**Hand-over: outdoor drinker for backyard hens**

I visited a farm-supply chain. Their customers keep up to about 30 hens and can fill a drinker once a day. Open pans get fouled and tipped over. They want a bucket with self-filling drinking cups on its walls, a lid and a carrying handle, fed by gravity alone. Volume is 50,000 a year.

What they need:

- One filling puts at least 12 L through the cups. Full, it weighs no more than 22 kg, so that one person can carry it.
- Five hens can drink at once while one side stands against a fence.
- Each cup opens at least 55 mm wide and keeps at least 25 mL ready. Hens must not have to learn a trigger, and nothing sits in the drinking bowl to peck at or clean round.
- No cup overflows on ground sloping up to 2 degrees.
- A 2.5 kg hen can stand on a cup's edge without breaking anything.
- It stands on the ground or hangs full for weeks from a hook of 6 mm rod. The handle takes lifts at 1.5 times the full weight without a permanent bend, and folds away for filling.
- The lid keeps out rain and droppings and stays on in wind. It comes off with one hand at 50 N or less, also while the drinker hangs full.
- At most 480 mm wide, 430 mm deep and 430 mm high, handle folded.
- The keeper fits and removes the cups without tools.
- It lives outdoors in full sun, 0 to 40 °C, and is emptied before frost. Everything that touches the water is food-contact grade.

The maker is a general housewares and garden-goods firm: sheet-metal pressing, wire and tube bending, blow, rotational, injection and rubber moulding, spring coiling, machining, plating and painting, with the usual catalogue suppliers for hardware and seals.

# The design

## What the flock and the keeper ask for

With the back against a fence, three walls are left. One cup on each serves three birds, so I put two on each: six cups, 300,000 a year.

The stems cannot sit at the floor, because the bowls hang below them. That leaves dead water, so 12 L of drinking water needs a larger tub. A tub filling the whole size limit would hold more than 25 L and break the 22 kg limit. I settle on 17.3 L.

Load cases:

- Full weight: (17.3 + 1.2) kg × 9.81 = 181 N; I use 190 N. At 1.5 times the weight it is 272 N.
- Head over the stems: 207 mm, or 2 kPa. A valve here has almost no pressure to help or hinder it.
- A hen on a cup's far edge: 25 N.

## Options weighed

| Choice | Taken | Rejected, and why |
|---|---|---|
| Tub | Square, flat walls | Round, 298 mm across at the width limit: the wall falls away 7.25² / (2 × 149) = 0.18 mm under the sealing ring, half its 0.35 mm squeeze. It would need six moulded flats. |
| Valve control | Bowl that sinks under its water | Pecked trigger: must be learnt. Float: sits in the drinking water, or needs a second chamber. |
| Bowl return | Spring | Counterweight: 19.7 N·mm at 17 mm is 1.2 N, or 118 g per cup. That much steel does not fit behind the pivot. |
| Cup fixing | Threaded stem and wing nut | Push-in grommet: the hen's 25 N × 90 mm = 2.3 N·m would rock the cup in soft rubber and upset a valve that works over 6 degrees. |
| Handle | Wire bail | Two side grips: cannot hang from one hook. |
| Roof | 45 degrees, cut off flat | Full pyramid: its point reaches 429 mm, with no room for a grip. |

## A cup that weighs its own water

The bowl and its channel arm swing on two pegs 19 mm out from the wall. A spring behind the pivot lifts the empty bowl until tabs on the arm rest on sills in the valve body. A silicone pad on the arm then stands 0.5 mm under a 3 mm seat, and water runs down the channel. As the bowl fills it sinks about 6 degrees; the pad rises 0.6 mm and shuts the seat. The seat is cut at 6 degrees to meet it.

The spring is 0.3 mm wire, 3.8 mm outside, ten coils:

- Rate: 70,000 × 0.3⁴ / (8 × 3.5³ × 10) = 0.165 N/mm.
- Force at shut-off: (16 − 7.1) mm × 0.165 = 1.47 N, acting 13.4 mm behind the pivot: 19.7 N·mm.
- Water to shut: (19.7 + 1.2 friction − 4.2 bowl weight) N·mm / 36.6 mm = 0.46 N, or 46 mL.

The worst cups set the spring's free length and the bowl's depth:

- With a spring 10% weak and a pad 0.3 mm high, the valve shuts at 2 degrees. It opens again at (0.9 × 17.6 − 1.2 − 4.4) N·mm / 37.7 mm = 0.27 N, or 27 mL. A spring 14 mm long would let that cup fall to 17 mL.
- With a spring 10% strong and a pad 0.3 mm low, it shuts at 9 degrees. On a 2 degree slope, and with 3 degrees allowed for a crept wall, that takes (1.1 × 21.2 + 1.2 − 3.8) N·mm / 33.9 mm = 0.61 N, or 62 mL. The bowl therefore has 14 mm of straight wall above its dome and holds 71 mL at that tilt; with 6 mm it would spill at about 49 mL.

Under a hen the pad gives and the tabs meet the roof of their windows at 12 degrees. They react with 25 × 71 / 17 = 104 N, so each peg carries (104 + 25) / 2 = 65 N. Hence 4.4 mm pegs, and 2.3 mm arm walls and cheeks.

## Sealing and holding a cup on a thin wall

The M10 stem passes a 10.2 mm hole. A collar bears on the wall and holds the ring's seat 1.15 mm off it, so a 1.5 mm ring is squeezed 23% however hard the nut is turned. Below the ring, the back plate bears on the wall and takes the hen's moment. Only friction keeps a hen from turning the cup, so the nut needs 0.6 to 0.8 N·m, which fingers can give.

The holes are 79 mm up. The bowls then clear the ground by 23 mm, and by 15 mm at full swing. The price is 3.8 L below the stems, which also collects sediment.

## Hanging 190 N from a plastic rim

With ends free to slide inward, the 4 mm wire would see 95 N × 144 mm / 6.28 mm³ = 2,200 MPa at its middle. So the ends must push against the bucket. Each carries an upset head, which bears on a rib on the wall. I estimate a push of 45 N and about 860 MPa in the wire. Wire of 3.5 mm would see (4 / 3.5)³ = 1.5 times as much, too much for a hard lift. The knees are formed 5 degrees tighter than they sit, which adds to that push.

The rim and the wall beside it are 3.2 mm thick against that push; the rest of the wall is 2.2 mm. A saddle behind each ear lengthens the wire's seat to about 6 mm, for about 4.5 MPa of bearing.

## A lid that holds in wind and still lets go

The skirt overlaps the rim by 21.5 mm, and by 9.5 mm at the notches for the bail. Eight pads hold the lid 0.5 mm off the rim, so air replaces the water. Two beads inside the skirt catch 0.7 mm under lips on the rim. Their ramps stand 65 degrees from level, because a pull at the grip draws the skirt inward and a much flatter ramp could hook. Cutouts under the lips admit a finger.

## Pieces, materials, processes

| Piece | Material | Process | What it asks of the shape |
|---|---|---|---|
| Bucket | PP | Injection moulded, slides for the two bail eyes; cup holes drilled | Walls leaning 4 degrees, foot stepped inward, floor raised over the gate |
| Lid | PP | Injection moulded, straight pull | Hollow grip, notches open below, beads low enough to strip off the core |
| Bail | Carbon spring steel | CNC bent, headed, zinc plated, baked | Straights between bends |
| Valve body ×6 | PP | Injection moulded, split along the stem, slide for the hood | Tapered bores; ring seat formed by one unbroken plate |
| Bowl ×6 | PP | Injection moulded, straight pull | Open channel, pegs on the parting line |
| Valve pad ×6 | Silicone | Compression moulded | No flash on the sealing face |
| Spring ×6 | Stainless 304 | Coiled | Clear of solid at 12 degrees |
| Sealing ring ×6 | EPDM | Bought, 13 × 1.5 | Collar to fit its bore |
| Wing nut ×6 | PP | Bought, M10; saves an unscrewing mould | Standard 1.5 mm pitch on the stem |

The PP is a UV-stabilised food grade. Drilling the cup holes saves mould slides on three walls.

## Order of assembly

1. Drill the bucket; push the bail's ends up into their keyholes.
2. Push a pad into each bowl and press a spring onto its pip.
3. Enter the bowl's tabs into the windows, tilted 13 degrees, and swing it up until the pegs snap in.
4. Slip on the ring, push the stem through from outside, and screw on the nut from inside.
5. Press on the lid.

## Check against the brief

| Target | Verdict |
|---|---|
| 12 L through the cups | Met: 17.3 − 3.8 = 13.5 L |
| 22 kg full | Met: 18.5 kg |
| Five hens, back blocked | Met: six cups on three walls |
| 55 mm opening | Met: 61 mm |
| No trigger, clear bowl | Met: the valve sits under the hood |
| 25 mL ready | Met nominally: 46 mL at shut-off and 40 mL before it refills. A weak spring and a high pad leave about 34 and 27 mL, too close on an estimated friction: to be measured, and the spring lengthened if it falls short |
| No overflow at 2 degrees | Met nominally: water stops about 12 mm under the rim. With a strong spring, a low pad and a crept wall a cup takes 62 of the 71 mL it holds. The 3 degrees allowed for the wall's creep are to be tested, because a cup that fills to the brim can drain the bucket; beyond them the wall needs ribs, which the model lacks |
| 2.5 kg hen | To be tested: about 22 MPa estimated; PP yields near 30 at room temperature, and lower at 40 °C. If it yields, arm and cheeks must be thicker |
| Not tipped over | Met: drunk down to the stems, its 49 N × 114 mm = 5.6 N·m outweighs a hen on a cup, 25 N × 100 mm = 2.5 N·m |
| Hangs for weeks from 6 mm rod | Hook met: the bail's peak has an 8 mm inside radius. Creep of the rim to be tested; a stiffer rim if it sags |
| 1.5 times full weight | To be tested: 272 N needed, a set expected from about 305 N; thicker wire if it comes sooner |
| Bail folds away | Met: swings over the fitted lid and rests at the back |
| Rain and droppings | Met by the overlap: 21.5 mm, and 9.5 mm at the notches |
| Lid in wind, 50 N or less | To be tested: about 13 N empty, 38 N hung full; the buyer must name the wind speed |
| 480 × 430 × 430 mm | Met: 428 × 385 × 387 mm |
| Cups fitted without tools | Met: one wing nut each, 0.6 to 0.8 N·m by hand |
| Sun, 0 to 40 °C, food contact | Sun and food contact met by grade for the moulded PP, food contact also for the 304 springs; silicone, EPDM and the bought nuts to be tested, as is strength at 40 °C |
| 50,000 a year | Not shown yet: the processes suit it, but cavities and cycle times for 300,000 cups must be worked out |

Weak spots still open:

- A hung bucket's rim bows and creeps, and then grips the lid harder. Above 50 N the lid needs more play.
- A hen can turn a cup whose nut is loose. It needs a locating peg, not in the model yet.
- A pad standing 0.3 mm high leaves only about 0.2 mm for the water, so that cup fills slowly. Its filling must be timed, and the pad's height held closer if hens have to wait.
- The ring's squeeze can range from 12 to 34% at the limits of all sizes; both ends need a leak test.
- The roof's flat top and grip still offer a perch, from which droppings can reach the cups. The top needs a ridge, unless the buyer, still to be asked, allows a perch.

design.py (build123d, millimetres) builds the pieces and their assembly, and ends with product, the parts list, where each made piece names the folder of its shop programs. Its other words: bodies: what moves as one, the first standing still; joins: how the copies of a body hold; joints: a tree, each at 0 in the pose drawn; holds_by: the pair that keeps a setting, or hand, or load; stops: copies that meet at the end of a range; springs: their two ends; order: each copy with the way it comes from, and how far; show: about six seconds of the product at work; comes_out: pulls right out; yearly: how many are made in a year; spec: the ratings, loads, sizes and flows of such a product.

FILE: design.py
"""Poultry waterer: a square bucket with a roof lid, a wire bail and six self-filling cups."""
from math import atan, cos, degrees, radians, sin, tan

from build123d import *


DRAFT = 1
UP, DOWN = (Align.CENTER, Align.CENTER, Align.MIN), (Align.CENTER, Align.CENTER, Align.MAX)

# Bucket: 17.3 L to the brim
FLAT = 201  # straight length of each side; the corner radii grow with the width
RIM_Z, TOP_HALF, LEAN = 286.5, 137.5, 4
FOOT_Z, FOOT_HALF, SHOULDER_R = 22, 115.5, 3
HOLE_Z, CUP_PITCH = 79, 114
WALL, HOLE_D = 2.2, 10.2
FLOOR_Z, FOOT_RING = 6, 2  # the ring keeps the gate's stub and the sagging floor off the ground
FLOOR_RIB_H, FLOOR_RIB_PITCH, FLOOR_RIBS = 4, 45, 4  # each way
GATE_PAD_D, GATE_PAD_H, DIMPLE_D = 14, 1, 4.5  # the sprue is drilled off, which leaves a dimple
RIM_DEPTH, RIM_R = 20, 3
RIM_T, BAND_H = 3.2, 40  # the rim, and the wall over this height, are thicker against the bail's inward push
RIB_T, RIB_DEPTH, RIB_PITCH = 1.5, 16, 180  # under the rim
CUTOUT_L, CUTOUT_H, CUTOUT_SLOPE = 110, 4, 60  # front and back, for the lid's catches and a finger
LIP_OUT, LIP_H = 0.5, 8  # over each cutout, where lid and rim give most easily
EAR_W, SADDLE_X, SADDLE_W = 16, 141, 3  # two ribs box in each ear, and a saddle behind the skirt lengthens the wire's seat
EYE_D, THROAT_W, MOUTH_W = 4.4, 3.6, 6  # a keyhole, open below: the wire snaps up through its throat
THRUST_X = 138.5  # a rib on the wall takes the bail's inward push

# Lid
LID_HALF, LID_SKIRT, LEDGE_R = 150, 24, 3
STEP_HALF, STEP_R = 133, 1.5
ROOF_H, ROOF_TOP_HALF, ROOF_SLOPE, HIP_R, ROOF_R = 78, 62, 45, 18, 4
GRIP_L, GRIP_W, GRIP_H, GRIP_CORNER, GRIP_R, GRIP_ROOT_R = 65, 23, 20, 7.5, 2.5, 1.5
NOTCH_W, NOTCH_H, NOTCH_FLARE, NOTCH_R = 12, 12, 12, 3.5
LID_WALL, LID_PLAY = 2, 0.8  # the skirt gives with the rim, which a full, hung bucket bows 2 out of square
CATCH_L, CATCH_OUT, CATCH_LAND = 90, 1, 0.8  # two beads, stripped off the core, snap 0.7 under the rim's lips
CATCH_SLOPE = 65  # from level: steep enough to let go although a pull at the grip hooks the skirt inward
VENT_GAP, VENT_PAD_D, VENT_PAD_PITCH = 0.5, 5, 150  # pads hold the ledge off the rim and let air in
LID_Z = RIM_Z + VENT_GAP + LID_WALL - LID_SKIRT
RIM_HALF, LIP_Z = LID_HALF - LID_WALL - LID_PLAY, RIM_Z - RIM_DEPTH + CUTOUT_H

# Bail
WIRE_D = 4
BAIL_Z, BAIL_REST = 272, 120.8
LEG_X, LEG_L, KNEE_R, END_R = 155, 139.5, 30, 6
SHOULDER_SLOPE, PEAK_HALF, PEAK_H, PEAK_R = 17, 22, 20, 10  # the peak centres a hook
KNEE_FREE = 5  # the knees are bent so much further than they sit: the ends press inward, which eases the loaded peak
HEAD_D, HEAD_H, HEAD_PLAY = 6.5, 2, 0.2  # an upset head lies between each ear and its thrust rib

# Valve body: x runs out of the wall along the stem, z up, from the middle of the hole's outer mouth
FLANGE_D, FLANGE_T = 19, 3.5
BARREL_D, BARREL_L, NOSE_D, NOSE_L, FACE_DRAFT = 10, 15.5, 5.5, 17, 0.2
HOOD_L, HOOD_HALF, HOOD_TOP, HOOD_BOTTOM, HOOD_WALL, HOOD_R = 25, 12.2, -3, -19.5, 2.5, 2
CHEEK_T, CHEEK_R, CHEEK_FLARE, BACK_FLARE = 2.3, 6, 0.8, 1.1  # the cheeks flare below the pivot, the back plate below the roof
PIVOT_X, PIVOT_Z, PIVOT_D = 19, -9.5, 4.6
SPOUT_X, SPOUT_D, SPOUT_Z = 13, 9.4, -14
STEM_D, STEM_L, STEM_CHAMFER = 9.8, 13.5, 1
THREAD_D, PITCH, THREAD_TURNS, STEM_FLANK_D, STEM_ROOT_D = 10, 1.5, 8, 8.8, 8.1  # ISO M10, moulded 0.2 under size
SHANK_D, SHANK_L = 10, 0.8  # over the thread's crests, so that they pass the plate that moulds the ring's seat
INLET_D, SEAT_D, SEAT_LAND, SEAT_Z, NOZZLE_D = 4.5, 3, 0.5, -11.4, 4.8
SHROUD_D = 7.6  # the spout's skirt turns the water down round the pad
RING_GAP = 1.15  # a collar inside the ring and the back plate below it hold the flange so far off the wall
HOOD_BACK, CORE_DRAFT = 2.3, 0.1
RAMP_W, RAMP_H, RAMP_DEPTH = 7, 5, 1.8  # leads a peg up the cheek to its hole
SILL_Z, WINDOW_W = -12.5, 2.8  # two windows in the back plate take the arm's tabs
CEILING, CHEEK_IN = HOOD_TOP - HOOD_WALL, HOOD_HALF - CHEEK_T

# Bowl, in the valve body's frame
BOWL_X, BOWL_R, BOWL_BAND, BEAD_D, BEAD_OUT = 58, 32, 14, 2.4, 1.5  # the band has room for the water that a strong spring lets in
ARM_HALF, ARM_SLOPE, ARM_R, MOUTH_R, BOSS_D = 9.7, 27, 2, 2, 7
BOWL_WALL, ARM_WALL, PEG_D, PEG_GRIP, PEG_CHAMFER = 1.5, 2.3, 4.4, 1.6, 0.2
TAIL_X, TAIL_BOTTOM, TAIL_SLOPE, BOSS_Z = 3.6, -17.8, 55, -16.5
TAB_X, TAB_TOP = 1.1, -9.2  # each wall of the arm ends in a tab, which rests on its window's sill when the bowl is empty
DAM_Z, DAM_T, PEDESTAL_D = -14, 1.5, 4.4  # the dam keeps the water off the tail and carries the spring
ENTRY_TILT, ENTRY_SHIFT = 13, 1.3  # the tabs go in first, then the pegs swing up into their holes
GUSSET_W, GUSSET_R, GUSSET_H = 4, 1.5, 6  # rounds the corner where the bead meets the arm
BRIM_Z = CEILING - 0.3
SWING = 6  # from the sills to the shut valve
FULL_SWING = 12  # under a bird's foot the pad gives until the tabs meet the roof

# Pad, spring, ring and nut
PAD_D, PAD_LIFT, PAD_R = 5.6, 0.5, 0.5
PAD_X = SPOUT_X + 0.2  # swings back to the middle of the seat
COLLAR_H, NECK_D, NECK_H = 1.2, 2.4, 1.7  # the neck lets the head lie flat on the seat at whatever angle it arrives
PLUG_HOLE_D, PLUG_L, RECESS_D = 3, 1.5, 4.8  # a hole through the boss, with a recess below it
PLUG_D, BARB_D, BARB_TIP_D, BARB_L = 3.2, 4.2, 2.2, 2  # the barb opens behind the recess's shoulder
SPRING_X, SPRING_D, SPRING_WIRE, SPRING_COILS, SPRING_FREE = 5.6, 3.8, 0.3, 10, 16  # 46 mL of water shut the valve
POST_D, POST_TIP_D, POST_L = 2.8, 1.4, 3  # finds the spring's top
PIP_D, PIP_TIP_D, PIP_L = 3.25, 2.9, 1.8  # grips the spring's end coil
RING_BORE, RING_CORD = 13, 1.5
HUB_D, HUB_H, HUB_CHAMFER = 15, 10, 0.5  # tightened by the fingers to 0.6 to 0.8 Nm
NUT_BORE, NUT_FLANK_D = 8.4, 9.1  # ISO M10
WING_SPAN, WING_FOOT, WING_KNEE, WING_H, WING_T, WING_R = 31, 2, 8, 15, 3.4, 3.4
WING_BORDER, WING_PANEL = 1.2, 0.6  # sunk panels give the fingers a grip


def wall_half(z):
    """Half the bucket's outer width at a height."""
    return TOP_HALF - (RIM_Z - z) * tan(radians(LEAN))


CUPS = [Rot(Z=side) * Pos(wall_half(HOLE_Z), y, HOLE_Z) * Rot(Y=LEAN)
        for side in (180, 270, 0) for y in (-CUP_PITCH / 2, CUP_PITCH / 2)]
NUMBERS = range(1, len(CUPS) + 1)


def facing_down(z):
    """A plane at a height, for features that grow downward."""
    return Plane((0, 0, z), x_dir=(1, 0, 0), z_dir=(0, 0, -1))


def tapered(half, z, to, taper=DRAFT, end_r=0):
    """A rounded square at height z that narrows toward height `to`, where its edge may be rounded."""
    with BuildPart() as block:
        with BuildSketch(Plane.XY.offset(z) if to > z else facing_down(z)):
            RectangleRounded(2 * half, 2 * half, half - FLAT / 2)
        extrude(amount=abs(to - z), taper=taper)
        if end_r:
            fillet(level(block, to), end_r)
    return block.part


def level(part, z):
    """The edges that lie at a height."""
    return part.edges().filter_by(lambda e: all(abs((e @ t).Z - z) < 0.01 for t in (0, 0.5, 1)))


def eyes():
    """The bail's keyholes, through the ears on the left and right."""
    below = BAIL_Z - RIM_Z + RIM_DEPTH
    with BuildPart() as holes:
        with BuildSketch(Plane.YZ.shift_origin((0, 0, BAIL_Z)).offset(SADDLE_X - 1)):
            Circle(EYE_D / 2)
            Rectangle(THROAT_W, below, align=(Align.CENTER, Align.MAX))
            Polygon((-MOUTH_W / 2, -below), (MOUTH_W / 2, -below), (THROAT_W / 2, -EYE_D / 2), (-THROAT_W / 2, -EYE_D / 2), align=None)
        extrude(amount=RIM_HALF - SADDLE_X + 2)
        mirror(about=Plane.YZ)
    return holes.part


def cutouts():
    """The shallow gaps in the front and back of the rim's skirt."""
    with BuildPart() as room:
        with BuildSketch(Plane.XZ.offset(RIM_HALF)):
            with Locations((0, RIM_Z - RIM_DEPTH)):
                Trapezoid(CUTOUT_L, CUTOUT_H, CUTOUT_SLOPE, align=(Align.CENTER, Align.MIN))
        extrude(amount=2 * WALL, both=True)
        mirror(about=Plane.XZ)
    return room.part


def make_bucket(drilled=True):
    """A leaning tub on a stepped foot, with a ribbed floor and a ribbed, turned-down rim that has two ears."""
    skirt_z, band_z, across = RIM_Z - RIM_DEPTH, RIM_Z - BAND_H, WALL / cos(radians(LEAN))
    reach, inward = RIM_HALF - TOP_HALF + WALL, (Align.MAX, Align.CENTER)
    with BuildPart() as bucket:
        add(tapered(RIM_HALF, skirt_z, RIM_Z, end_r=RIM_R))
        add(tapered(RIM_HALF - RIM_T, skirt_z, RIM_Z - RIM_T, end_r=WALL / 2), mode=Mode.SUBTRACT)
        with BuildSketch(facing_down(RIM_Z - WALL)):
            with PolarLocations(RIM_HALF - WALL / 2, 4), GridLocations(0, RIB_PITCH, 1, 2):
                Rectangle(reach, RIB_T, align=inward)
        extrude(amount=RIB_DEPTH, taper=DRAFT / 2)
        with BuildSketch(facing_down(RIM_Z - WALL)):
            with PolarLocations(RIM_HALF - WALL / 2, 2):
                Rectangle(RIM_HALF - WALL / 2 - SADDLE_X, SADDLE_W, align=inward)
                with GridLocations(0, EAR_W, 1, 2):
                    Rectangle(reach, WALL, align=inward)
            with PolarLocations(THRUST_X, 2):
                Rectangle(THRUST_X - TOP_HALF + RIM_T, SADDLE_W, align=inward)
        extrude(amount=RIM_DEPTH - WALL, taper=DRAFT / 2)
        add(tapered(wall_half(skirt_z), skirt_z, RIM_Z, -DRAFT))
        add(tapered(wall_half(skirt_z), skirt_z, FOOT_Z, LEAN, SHOULDER_R))
        add(tapered(FOOT_HALF, FOOT_Z, 0, end_r=WALL / 2))
        add(tapered(wall_half(band_z) - across, band_z, FOOT_Z + WALL, LEAN, WALL / 2), mode=Mode.SUBTRACT)
        add(tapered(wall_half(band_z) - across, band_z, RIM_Z, -DRAFT), mode=Mode.SUBTRACT)
        add(tapered(FOOT_HALF - WALL, FOOT_Z + WALL, FLOOR_Z + WALL, end_r=WALL / 2), mode=Mode.SUBTRACT)
        fillet(bucket.faces().sort_by(Axis.Z)[-1].inner_wires()[0].edges(), RIM_R)
        add(tapered(FOOT_HALF - FOOT_RING - WALL / 4, 0, FLOOR_Z, end_r=WALL / 2), mode=Mode.SUBTRACT)
        for turn in (0, 90):
            with BuildSketch(facing_down(FLOOR_Z).rotated((0, 0, turn))):
                with GridLocations(0, FLOOR_RIB_PITCH, 1, FLOOR_RIBS):
                    Rectangle(2 * FOOT_HALF - FOOT_RING, RIB_T)
            extrude(amount=FLOOR_RIB_H, taper=DRAFT)
        with Locations((0, 0, FLOOR_Z + WALL)):
            Cylinder(GATE_PAD_D / 2, GATE_PAD_H, align=UP)
        with BuildSketch(Plane.YZ.shift_origin((0, RIM_HALF, LIP_Z))):
            Polygon((-LIP_OUT, 0), (LIP_OUT, 0), (-LIP_OUT, LIP_H), align=None)
        mirror(extrude(amount=CATCH_L / 2, both=True), about=Plane.XZ)
        add([cutouts(), eyes()], mode=Mode.SUBTRACT)
        if drilled:
            with Locations([cup * Rot(Y=90) for cup in CUPS]):
                Cylinder(HOLE_D / 2, 4 * WALL, mode=Mode.SUBTRACT)
            with Locations((0, 0, FLOOR_Z)):
                Cone(DIMPLE_D / 2, 0, 0.3 * DIMPLE_D, align=UP, mode=Mode.SUBTRACT)
    return bucket.part


def lid_solid(inset):
    """The lid filled in, from the lower edge of its skirt; inset by its wall, the room under it."""
    ledge_z, top_z = LID_SKIRT - inset, LID_SKIRT + ROOF_H - inset
    base = ROOF_TOP_HALF + (ROOF_H + inset) / tan(radians(ROOF_SLOPE)) - inset / cos(radians(90 - ROOF_SLOPE))
    with BuildPart() as lid:
        with BuildSketch(Plane.XY.offset(ledge_z)):
            Rectangle(2 * base, 2 * base)
        extrude(amount=ROOF_H, taper=90 - ROOF_SLOPE)
        fillet(lid.edges().group_by(Axis.Z)[1], HIP_R - inset)
        add(tapered(STEP_HALF - inset, ledge_z, top_z, 2 * DRAFT), mode=Mode.INTERSECT)
        step = lid.faces().filter_by(lambda f: 0 < f.normal_at().Z < 0.1).edges()
        eaves = [e for e in lid.faces().filter_by(lambda f: 0.5 < f.normal_at().Z < 0.9).edges() if e in step]
        fillet(eaves + level(lid, top_z), ROOF_R - inset)
        add(tapered(LID_HALF - inset, 0, ledge_z, end_r=LEDGE_R - inset))
        with BuildSketch(Plane.XY.offset(top_z)):
            RectangleRounded(GRIP_L - 2 * inset, GRIP_W - 2 * inset, GRIP_CORNER - inset)
        extrude(amount=GRIP_H, taper=DRAFT)
        fillet(level(lid, top_z + GRIP_H), GRIP_R - inset)
        for z, radius in ((ledge_z, STEP_R), (top_z, GRIP_ROOT_R)):
            flat = lid.faces().filter_by(Plane.XY).filter_by_position(Axis.Z, z - 0.1, z + 0.1)[0]
            fillet(flat.inner_wires()[0].edges(), radius + inset)
    return lid.part


def make_lid():
    """A shell of even wall, notched for the bail, with a catch inside the front and the back of its skirt."""
    skirt, root_z = LID_HALF - LID_WALL, LIP_Z - LID_Z
    tip, tip_z = skirt - CATCH_OUT, root_z - CATCH_OUT * tan(radians(CATCH_SLOPE))
    with BuildPart() as lid:
        add(lid_solid(0))
        add(lid_solid(LID_WALL), mode=Mode.SUBTRACT)
        with BuildSketch(Plane.YZ) as notch:
            Trapezoid(NOTCH_W, NOTCH_H, 90 - NOTCH_FLARE, align=(Align.CENTER, Align.MIN))
            fillet(notch.vertices().group_by(Axis.Y)[-1], NOTCH_R)
        extrude(amount=LID_HALF, both=True, mode=Mode.SUBTRACT)
        with BuildSketch(Plane.XY.offset(LID_SKIRT - LID_WALL)):
            with PolarLocations((RIM_HALF + TOP_HALF) / 2 - WALL, 4), GridLocations(0, VENT_PAD_PITCH, 1, 2):
                Circle(VENT_PAD_D / 2)
        extrude(amount=-VENT_GAP)
        with BuildSketch(Plane.YZ):
            Polygon((skirt, CATCH_LAND), (skirt, root_z), (tip, tip_z), (tip, tip_z - CATCH_LAND), align=None)
            mirror(about=Plane.YZ)
        extrude(amount=CATCH_L / 2, both=True)
    return lid.part


def bail_path():
    """The wire's centre line, standing upright on its pivot axis."""
    shoulder = LEG_L + (LEG_X - PEAK_HALF) * tan(radians(SHOULDER_SLOPE))
    side = [(THRUST_X + HEAD_PLAY, 0), (LEG_X, 0), (LEG_X, LEG_L), (PEAK_HALF, shoulder)]
    radii = [END_R, KNEE_R, PEAK_R]
    with BuildLine(Plane.XZ) as path:
        FilletPolyline(*side, (0, shoulder + PEAK_H), *[(-x, z) for x, z in side[::-1]], radius=[*radii, PEAK_R, *radii[::-1]])
    return path.wire()


def make_bail():
    """One length of round wire, headed at both ends."""
    path = bail_path()
    with BuildPart() as bail:
        with BuildSketch(Plane(path @ 0, z_dir=path % 0)):
            Circle(WIRE_D / 2)
        sweep(path=path)
        with BuildSketch(Plane.YZ.offset(THRUST_X + HEAD_PLAY)):
            Circle(HEAD_D / 2)
        mirror(extrude(amount=HEAD_H), about=Plane.YZ)
    return bail.part


def hood_room():
    """The room between the cheeks, open to the front and below."""
    with BuildPart() as room:
        with BuildSketch(Plane.XY.offset(HOOD_BOTTOM)):
            with Locations((HOOD_BACK, 0)):
                Rectangle(HOOD_L, 2 * (CHEEK_IN + CORE_DRAFT), align=(Align.MIN, Align.CENTER))
        extrude(amount=CEILING - HOOD_BOTTOM, taper=DRAFT / 2)
        with BuildSketch(Plane.YZ.shift_origin((0, 0, HOOD_BOTTOM)).offset(PIVOT_X)):
            Trapezoid(2 * (CHEEK_IN + RAMP_DEPTH), RAMP_H, 90 - degrees(atan(RAMP_DEPTH / RAMP_H)) - DRAFT, align=(Align.CENTER, Align.MIN))
        extrude(amount=RAMP_W / 2, both=True)
    return room.part


def windows():
    """The two openings in the back plate, from their sills up to the roof."""
    with BuildPart() as holes:
        with BuildSketch(Plane.YZ.shift_origin((0, 0, SILL_Z))):
            with GridLocations(2 * CHEEK_IN - WINDOW_W, 0, 2, 1):
                Rectangle(WINDOW_W, CEILING - SILL_Z, align=(Align.CENTER, Align.MIN))
        extrude(amount=HOOD_BACK + 2 * CORE_DRAFT)
    return holes.part


def inlet():
    """The bore of stem and barrel."""
    with BuildPart() as bore:
        with BuildSketch(Plane.YZ.offset(-STEM_L)):
            Circle(INLET_D / 2)
        extrude(amount=STEM_L + SPOUT_X + SEAT_D / 3, taper=DRAFT / 2)
    return bore.part


def thread(flank_d, root_d, mouth_d):
    """The groove of a right-hand 60 degree thread along z, turn by turn."""
    flank = tan(radians(30)) * (1 if mouth_d > root_d else -1)
    edge = [(d / 2, PITCH / 4 + (d - flank_d) / 2 * flank) for d in sorted((root_d, mouth_d))]
    with BuildPart() as groove:
        with BuildLine():
            Helix(PITCH, PITCH, flank_d / 2)
        with BuildSketch(Plane.XZ):
            Polygon(*[(r, -z) for r, z in edge], *edge[::-1], align=None)
        sweep(is_frenet=True)
    return [Pos(Z=turn * PITCH) * groove.part for turn in range(-1, THREAD_TURNS)]


def stem():
    """The threaded stem, from its tip along z."""
    with BuildPart() as rod:
        Cylinder(STEM_D / 2, STEM_L, align=UP)
        chamfer(level(rod, 0), STEM_CHAMFER)
        for turn in thread(STEM_FLANK_D, STEM_ROOT_D, THREAD_D):
            add(turn, mode=Mode.SUBTRACT)
    return rod.part

def make_valve_body():
    """Hood, stem and barrel, spout with its seat, and the spring's upper post."""
    with BuildPart() as body:
        for length, crease, flare in ((HOOD_L, PIVOT_Z, CHEEK_FLARE), (FLANGE_T, CEILING, BACK_FLARE)):
            with BuildSketch(Plane.YZ) as section:
                Polygon((0, HOOD_TOP), (0, HOOD_BOTTOM), (HOOD_HALF + flare, HOOD_BOTTOM), (HOOD_HALF, crease),
                        (HOOD_HALF, HOOD_TOP - FACE_DRAFT), align=None)
                fillet(section.vertices().sort_by(Axis.Y)[-2], HOOD_R)
            extrude(amount=length)
        with BuildSketch(Plane.XZ) as cheek:
            with Locations((-1, HOOD_BOTTOM)):
                Rectangle(HOOD_L + 1, -HOOD_BOTTOM, align=Align.MIN)
            fillet(cheek.vertices().group_by(Axis.X)[-1].sort_by(Axis.Y)[0], CHEEK_R)
        extrude(amount=-2 * HOOD_HALF, taper=DRAFT, mode=Mode.INTERSECT)
        mirror(about=Plane.XZ)
        with BuildSketch(Plane.XZ):
            with Locations((PIVOT_X, PIVOT_Z)):
                Circle(PIVOT_D / 2)
        extrude(amount=HOOD_L, both=True, mode=Mode.SUBTRACT)
        with BuildSketch():
            Polygon((0, 0), (NOSE_L, 0), (NOSE_L - FACE_DRAFT, NOSE_D / 2), (BARREL_L, NOSE_D / 2), (BARREL_L - FACE_DRAFT, BARREL_D / 2),
                    (FLANGE_T, BARREL_D / 2), (FLANGE_T - FACE_DRAFT, FLANGE_D / 2), (0, FLANGE_D / 2), align=None)
        revolve(axis=Axis.X)
        with Locations((RING_GAP, 0, -FLANGE_D / 2)):  # the ring's seat is flat, and has no parting line
            Box(2 * RING_GAP, 4 * HOOD_HALF, 2 * FLANGE_D, align=(Align.MAX, Align.CENTER, Align.MIN), mode=Mode.SUBTRACT)
        with BuildSketch(Plane.YZ):
            Circle(RING_BORE / 2)
        extrude(amount=FLANGE_T / 2)
        with BuildSketch(Plane.YZ):
            Circle(SHANK_D / 2)
        extrude(amount=-SHANK_L)
        add([hood_room(), windows()], mode=Mode.SUBTRACT)
        add(Pos(X=-STEM_L) * Rot(Y=90) * stem())
        with Locations((BARREL_L, 0, HOOD_TOP)):  # a web closes the slit under the nose
            Box(2 * (NOSE_L - BARREL_L - 2 * FACE_DRAFT), NOSE_D / 2, HOOD_WALL / 2)
        with Locations((SPOUT_X, 0, SPOUT_Z)):
            Cone(SPOUT_D / 2, SPOUT_D / 2 + CORE_DRAFT, CEILING - SPOUT_Z, align=UP)
            Cone(SHROUD_D / 2, SHROUD_D / 2 - CORE_DRAFT, CEILING - SPOUT_Z, align=UP, mode=Mode.SUBTRACT)
            nozzle = Cone(SEAT_D / 2 + SEAT_LAND, NOZZLE_D / 2, CEILING - SPOUT_Z, align=UP, mode=Mode.PRIVATE)
        add(nozzle.split(Plane(Pos(SPOUT_X, 0, SEAT_Z) * Rot(Y=SWING))))  # the seat lies flat on the pad when the bowl is down
        with Locations((SPOUT_X, 0, SPOUT_Z)):
            Cylinder(SEAT_D / 2, -SPOUT_Z, align=UP, mode=Mode.SUBTRACT)
        with Locations((SPRING_X, 0, CEILING - POST_L)):
            Cone(POST_TIP_D / 2, POST_D / 2, POST_L, align=UP)
        add(inlet(), mode=Mode.SUBTRACT)
    return body.part


def bowl_solid(inset, sides=0):
    """Bowl and arm filled in up to the rim; inset by the walls, the room for the water."""
    slope, radius = tan(radians(ARM_SLOPE)), BOWL_R - inset
    start, end = TAB_X - inset, BOWL_X - BOWL_R / 3
    floor = TAIL_BOTTOM + inset / cos(radians(ARM_SLOPE))
    with BuildPart() as bowl:
        with BuildSketch(facing_down(BRIM_Z)):
            with Locations((start, 0)):
                Rectangle(end - start, 2 * (ARM_HALF - sides), align=(Align.MIN, Align.CENTER))
        extrude(amount=BOWL_R + BOWL_BAND, taper=DRAFT / 2)
        split(bisect_by=Plane((TAIL_X, 0, floor), z_dir=(slope, 0, 1)))
        fillet(bowl.faces().sort_by(Axis.Z)[0].edges().sort_by(SortBy.LENGTH)[-2:], ARM_R - inset)
        with BuildSketch(Plane.XZ.shift_origin((BOWL_X, 0, BRIM_Z - BOWL_BAND))):
            with BuildLine():
                dome = CenterArc((0, 0), radius, -90, 90 - DRAFT)
                band = PolarLine(dome @ 1, BOWL_BAND - (dome @ 1).Y, 90 - DRAFT, length_mode=LengthMode.VERTICAL)
                Polyline(band @ 1, (0, BOWL_BAND), dome @ 0)
            make_face()
        revolve(axis=Axis((BOWL_X, 0, 0), (0, 0, 1)))
        if inset:
            fillet(bowl.edges(Select.NEW).filter_by(lambda e: e.center().Z < BRIM_Z - 0.1), MOUTH_R)
    return bowl.part


def recess():
    """The room for the pad's barb, cored into the boss from below."""
    with BuildPart() as room:
        with BuildSketch(facing_down(BOSS_Z - PLUG_L)):
            with Locations((PAD_X, 0)):
                Circle(RECESS_D / 2)
        extrude(amount=BOSS_D, taper=-DRAFT)
    return room.part


def make_bowl():
    """Bowl and channel arm, with the pivot pegs, the tabs, the pad's boss, the dam and the spring's seat."""
    peg_end = CHEEK_IN + PEG_GRIP
    with BuildPart() as bowl:
        add(bowl_solid(0))
        with BuildSketch(Plane.XZ):
            with Locations((BOWL_X + BOWL_R + BEAD_OUT, BRIM_Z)):
                bead = Rectangle(BEAD_OUT + BOWL_WALL, BEAD_D, align=Align.MAX)
            fillet(bead.vertices().group_by(Axis.X)[-1], BEAD_D / 2 - 0.1)
        revolve(axis=Axis((BOWL_X, 0, 0), (0, 0, 1)))
        with BuildSketch(facing_down(BRIM_Z)) as gusset:
            with Locations((BOWL_X, 0)):
                Circle(BOWL_R + BEAD_OUT - FACE_DRAFT)
            with Locations((HOOD_L, 0)):
                Rectangle(2 * GUSSET_W, 2 * ARM_HALF)
                fillet(gusset.vertices().group_by(Axis.X)[1], GUSSET_R)
                Rectangle(2 * GUSSET_W, 2 * (ARM_HALF + GUSSET_W), mode=Mode.INTERSECT)
        extrude(amount=GUSSET_H, taper=DRAFT / 2)
        with BuildSketch(Plane.XZ):
            with Locations((PIVOT_X, PIVOT_Z)):
                Circle(PEG_D / 2)
        extrude(amount=peg_end, both=True)
        chamfer(bowl.edges().filter_by(lambda e: abs(abs(e.center().Y) - peg_end) < 0.01 and e.center().X < HOOD_L), PEG_CHAMFER)
        add(bowl_solid(BOWL_WALL, ARM_WALL), mode=Mode.SUBTRACT)
        with BuildSketch(facing_down(BOSS_Z)):
            with Locations((PAD_X, 0)):
                Circle(BOSS_D / 2)
        boss = extrude(amount=BOSS_D, taper=-DRAFT, mode=Mode.PRIVATE)
        with BuildSketch(facing_down(DAM_Z)):
            with Locations((TAIL_X, 0)):
                Rectangle(DAM_T, 2 * ARM_HALF, align=(Align.MIN, Align.CENTER))
            with Locations((SPRING_X, 0)):
                Circle(PEDESTAL_D / 2)
        dam = extrude(amount=BOSS_D, taper=-DRAFT, mode=Mode.PRIVATE)
        add([boss & bowl_solid(0), dam & bowl_solid(0)])
        with BuildSketch(Plane.XZ):
            Polygon((0, TAB_TOP), (TAB_X, TAB_TOP), (PIVOT_X, BRIM_Z), (0, BRIM_Z), align=None)
            Polygon((0, SILL_Z), (0, HOOD_BOTTOM), (TAIL_X + (BOSS_Z - HOOD_BOTTOM) / tan(radians(TAIL_SLOPE)), HOOD_BOTTOM),
                    (TAIL_X, BOSS_Z), (TAIL_X, SILL_Z), align=None)
        extrude(amount=HOOD_HALF, both=True, mode=Mode.SUBTRACT)
        with Locations((PAD_X, 0, BOSS_Z)):
            Cylinder(PLUG_HOLE_D / 2, PLUG_L, align=DOWN, mode=Mode.SUBTRACT)
        add(recess(), mode=Mode.SUBTRACT)
        with Locations((SPRING_X, 0, DAM_Z)):
            Cone(PIP_D / 2, PIP_TIP_D / 2, PIP_L, align=UP)
    return bowl.part


def make_valve_pad():
    """A soft head on a thin neck; collar and barb hold it in the boss, whose hole its plug seals."""
    with BuildPart() as pad:
        Cylinder(PAD_D / 2, SEAT_Z - PAD_LIFT - BOSS_Z, align=UP)
        fillet(pad.edges().sort_by(Axis.Z)[-1], PAD_R)
        with BuildSketch(Plane.XZ):
            with Locations((PAD_D / 2, COLLAR_H + NECK_H / 2)):
                RectangleRounded(PAD_D - NECK_D, NECK_H, PAD_R)
        revolve(axis=Axis.Z, mode=Mode.SUBTRACT)
        Cylinder(PLUG_D / 2, PLUG_L, align=DOWN)
        with Locations((0, 0, -PLUG_L)):
            Cone(BARB_TIP_D / 2, BARB_D / 2, BARB_L, align=DOWN)
    return pad.part


def make_spring():
    with BuildPart() as spring:
        with BuildSketch():
            Circle(SPRING_D / 2)
            Circle(SPRING_D / 2 - SPRING_WIRE, mode=Mode.SUBTRACT)
        extrude(amount=CEILING - DAM_Z)
    return spring.part


def make_sealing_ring():
    """A bought O-ring, drawn unsqueezed."""
    with BuildPart() as ring:
        Torus((RING_BORE + RING_CORD) / 2, RING_CORD / 2)
    return ring.part


def make_wing_nut():
    """A stock plastic nut: a hub with two rounded wings; it bears on the wall at z = 0."""
    root, tip = HUB_D / 2 - 1, WING_SPAN / 2
    with BuildPart() as nut:
        with BuildSketch(Plane.XZ) as wings:
            Polygon((root, WING_FOOT), (tip, WING_KNEE), (tip, WING_H), (root + 1, WING_H), (root + 1, HUB_H), (root, HUB_H), align=None)
            fillet(wings.vertices().group_by(Axis.Y)[-1], WING_R)
            mirror(about=Plane.YZ)
        extrude(amount=WING_T / 2, both=True)
        with BuildSketch(Plane.XZ.offset(WING_T / 2)):
            add([offset(wing, -WING_BORDER, mode=Mode.PRIVATE) for wing in wings.sketch_local.faces()])
        panels = extrude(amount=-WING_PANEL, mode=Mode.SUBTRACT)
        mirror(panels, about=Plane.XZ, mode=Mode.SUBTRACT)
        with BuildSketch(Plane.XZ):
            Polygon((THREAD_D / 2 + HUB_CHAMFER, 0), (HUB_D / 2, 0), (HUB_D / 2, HUB_H - FACE_DRAFT), (NUT_BORE / 2, HUB_H),
                    (NUT_BORE / 2, (THREAD_D - NUT_BORE) / 2 + HUB_CHAMFER), align=None)
        revolve(axis=Axis.Z)
        for turn in thread(NUT_FLANK_D, THREAD_D, STEM_ROOT_D):
            add(Pos(Z=(STEM_L - WALL) % PITCH - PITCH) * turn, mode=Mode.SUBTRACT)
    return nut.part


if __name__ == "__main__":
    body, bowl, pad, spring = make_valve_body(), make_bowl(), make_valve_pad(), make_spring()
    ring, nut = make_sealing_ring(), make_wing_nut()
    assembly = Compound(children=[
        Location() * make_bucket(),  # Bucket-1
        Pos(Z=LID_Z) * make_lid(),  # Lid-1
        Pos(Z=BAIL_Z) * Rot(X=-BAIL_REST) * make_bail(),  # Bail-1
        *[cup * body for cup in CUPS],  # Valve body
        *[cup * bowl for cup in CUPS],  # Bowl
        *[cup * Pos(PAD_X, 0, BOSS_Z) * pad for cup in CUPS],  # Valve pad
        *[cup * Pos(SPRING_X, 0, DAM_Z) * spring for cup in CUPS],  # Spring
        *[cup * Pos(X=RING_GAP / 2) * Rot(Y=-90) * ring for cup in CUPS],  # Sealing ring
        *[cup * Pos(X=-WALL) * Rot(Y=-90) * nut for cup in CUPS],  # Wing nut
    ])


def at(n, x, z):
    """A point in the middle plane of cup n."""
    return (CUPS[n - 1] * Pos(x, 0, z)).position


def way(n, x, y, z):
    """A direction of cup n."""
    return (CUPS[n - 1] * Pos(x, y, z)).position - CUPS[n - 1].position


def fitting(n):
    """Cup n is put together, pushed through the wall and screwed tight."""
    up, inward, tilt = way(n, 0, 0, 1), way(n, -1, 0, 0), radians(ENTRY_TILT)
    return [{"group": f"unit {n}", "steps": [
                {"put": [f"Bowl-{n}"]},
                {"put": [f"Valve pad-{n}"], "from": up, "travel": 20},
                {"put": [f"Spring-{n}"], "from": up, "travel": 20},
                {"put": [f"Valve body-{n}"], "turn": {"at": at(n, HOOD_BACK, SILL_Z), "axis": way(n, 0, 1, 0), "angle": -ENTRY_TILT},
                 "path": [way(n, -cos(tilt), 0, -sin(tilt)) * ENTRY_SHIFT, way(n, -sin(tilt), 0, cos(tilt)) * 25]},
                {"put": [f"Sealing ring-{n}"], "from": inward, "travel": 30}]},
            {"put": [f"@unit {n}"], "from": -inward, "travel": 30},
            {"put": [f"Wing nut-{n}"], "from": inward, "travel": STEM_L, "lead": PITCH, "at": at(n, 0, 0)}]


product = {
    "name": "Poultry waterer with six self-filling cups",
    "yearly": 50000,
    "pieces": {  # the PP is a UV-stabilised food grade, the spring steel patented carbon steel wire
        "Bucket": {"folder": "bucket", "material": "PP", "finish": "white plastic"},
        "Lid": {"folder": "lid", "material": "PP", "finish": "#c8281e plastic"},
        "Bail": {"folder": "bail", "material": "spring steel", "finish": "zinc steel"},
        "Valve body": {"folder": "valve_body", "material": "PP", "finish": "white plastic"},
        "Bowl": {"folder": "bowl", "material": "PP", "finish": "#c8281e plastic"},
        "Valve pad": {"folder": "valve_pad", "material": "silicone", "finish": "white rubber"},
        "Spring": {"folder": "spring", "material": "stainless steel 304", "finish": "stainless steel"},
        "Sealing ring": {"bought": f"ORING {RING_BORE}x{RING_CORD}", "material": "rubber EPDM", "finish": "black rubber"},
        "Wing nut": {"bought": "plastic wing nut M10", "material": "PP", "finish": "white plastic"},
    },
    "bodies": {"bucket": ["Bucket-1"], "lid": ["Lid-1"], "bail": ["Bail-1"],
               **{f"nut {n}": [f"Wing nut-{n}"] for n in NUMBERS},
               **{f"bowl {n}": [f"Bowl-{n}", f"Valve pad-{n}"] for n in NUMBERS}},
    "joins": [["Lid-1", "Bucket-1", "snap"], ["Bail-1", "Bucket-1", "snap"],  # lid, bail and bowls snap in and then move on their joints
              *[[f"{piece}-{n}", f"Bowl-{n}", "snap"] for n in NUMBERS for piece in ("Valve pad", "Valve body")]],
    "joints": [
        {"name": "lid", "type": "slide", "on": "bucket", "moves": "lid", "at": [0, 0, RIM_Z], "axis": [0, 0, 1], "range": [0, 200],
         "comes_out": True, "holds_by": ["Lid-1", "Bucket-1"]},
        {"name": "bail", "type": "hinge", "on": "bucket", "moves": "bail", "at": [0, 0, BAIL_Z], "axis": [1, 0, 0],
         "range": [0, 2 * BAIL_REST], "holds_by": "hand"},
        *[{"name": f"cup {n}", "type": "hinge", "on": "bucket", "moves": f"bowl {n}", "at": at(n, PIVOT_X, PIVOT_Z),
           "axis": way(n, 0, 1, 0), "range": [0, FULL_SWING], "holds_by": "load"} for n in NUMBERS],
        *[{"name": f"nut {n}", "type": "screw", "on": "bucket", "moves": f"nut {n}", "at": at(n, 0, 0), "axis": way(n, -1, 0, 0),
           "pitch": PITCH, "range": [0, 360 * THREAD_TURNS], "comes_out": True} for n in NUMBERS]],
    "stops": [*[{"joint": "bail", "at": end, "between": ["Bail-1", "Bucket-1"]} for end in (0, 2 * BAIL_REST)],
              *[{"joint": f"cup {n}", "at": end, "between": [f"Bowl-{n}", f"Valve body-{n}"]}
                for n in NUMBERS for end in (0, FULL_SWING)]],
    "springs": [{"copy": f"Spring-{n}", "from": [f"bowl {n}", at(n, SPRING_X, DAM_Z)], "to": ["bucket", at(n, SPRING_X, CEILING)]} for n in NUMBERS],
    "order": [{"put": ["Bucket-1"]},
              {"put": ["Bail-1"], "path": [[0, 0, -RIM_DEPTH], [0, 160, 0]]},  # each end is pushed up into its keyhole
              *[step for n in NUMBERS for step in fitting(n)],
              {"put": ["Lid-1"], "from": [0, 0, 1], "travel": 40}],
    "spec": {
        "size": [428, 385, 387],
        "loads": [{"in": "Bucket-1", "bar": 0.03},
                  {"on": "Bail-1", "newtons": 190, "way": [0, 0, 1]},  # the full bucket, which hangs from the raised bail
                  {"on": "Bowl-1", "newtons": 25, "way": [0, 0, -1], "at": at(1, BOWL_X + BOWL_R, BRIM_Z)}],  # a hen standing on a rim
        "flows": [{"of": "water", "bar": 0.02, "in": at(n, 1 - STEM_L, 0), "out": at(n, HOOD_L, SPOUT_Z - 6),
                   "open": {f"cup {n}": 0}, "shut": {f"cup {n}": SWING}} for n in NUMBERS]},
    "show": [{"move": {"lid": 100}, "seconds": 0.8},
             {"move": {f"cup {n}": SWING for n in NUMBERS}, "seconds": 1},
             {"move": {"lid": 0}, "seconds": 0.8},
             {"move": {"bail": BAIL_REST}, "seconds": 1},
             {"move": {f"cup {n}": 0 for n in NUMBERS}, "seconds": 0.5},
             {"move": {f"cup {n}": SWING for n in NUMBERS}, "seconds": 0.8},
             {"move": {"bail": 0, **{f"cup {n}": 0 for n in NUMBERS}}, "seconds": 1.1}],
}
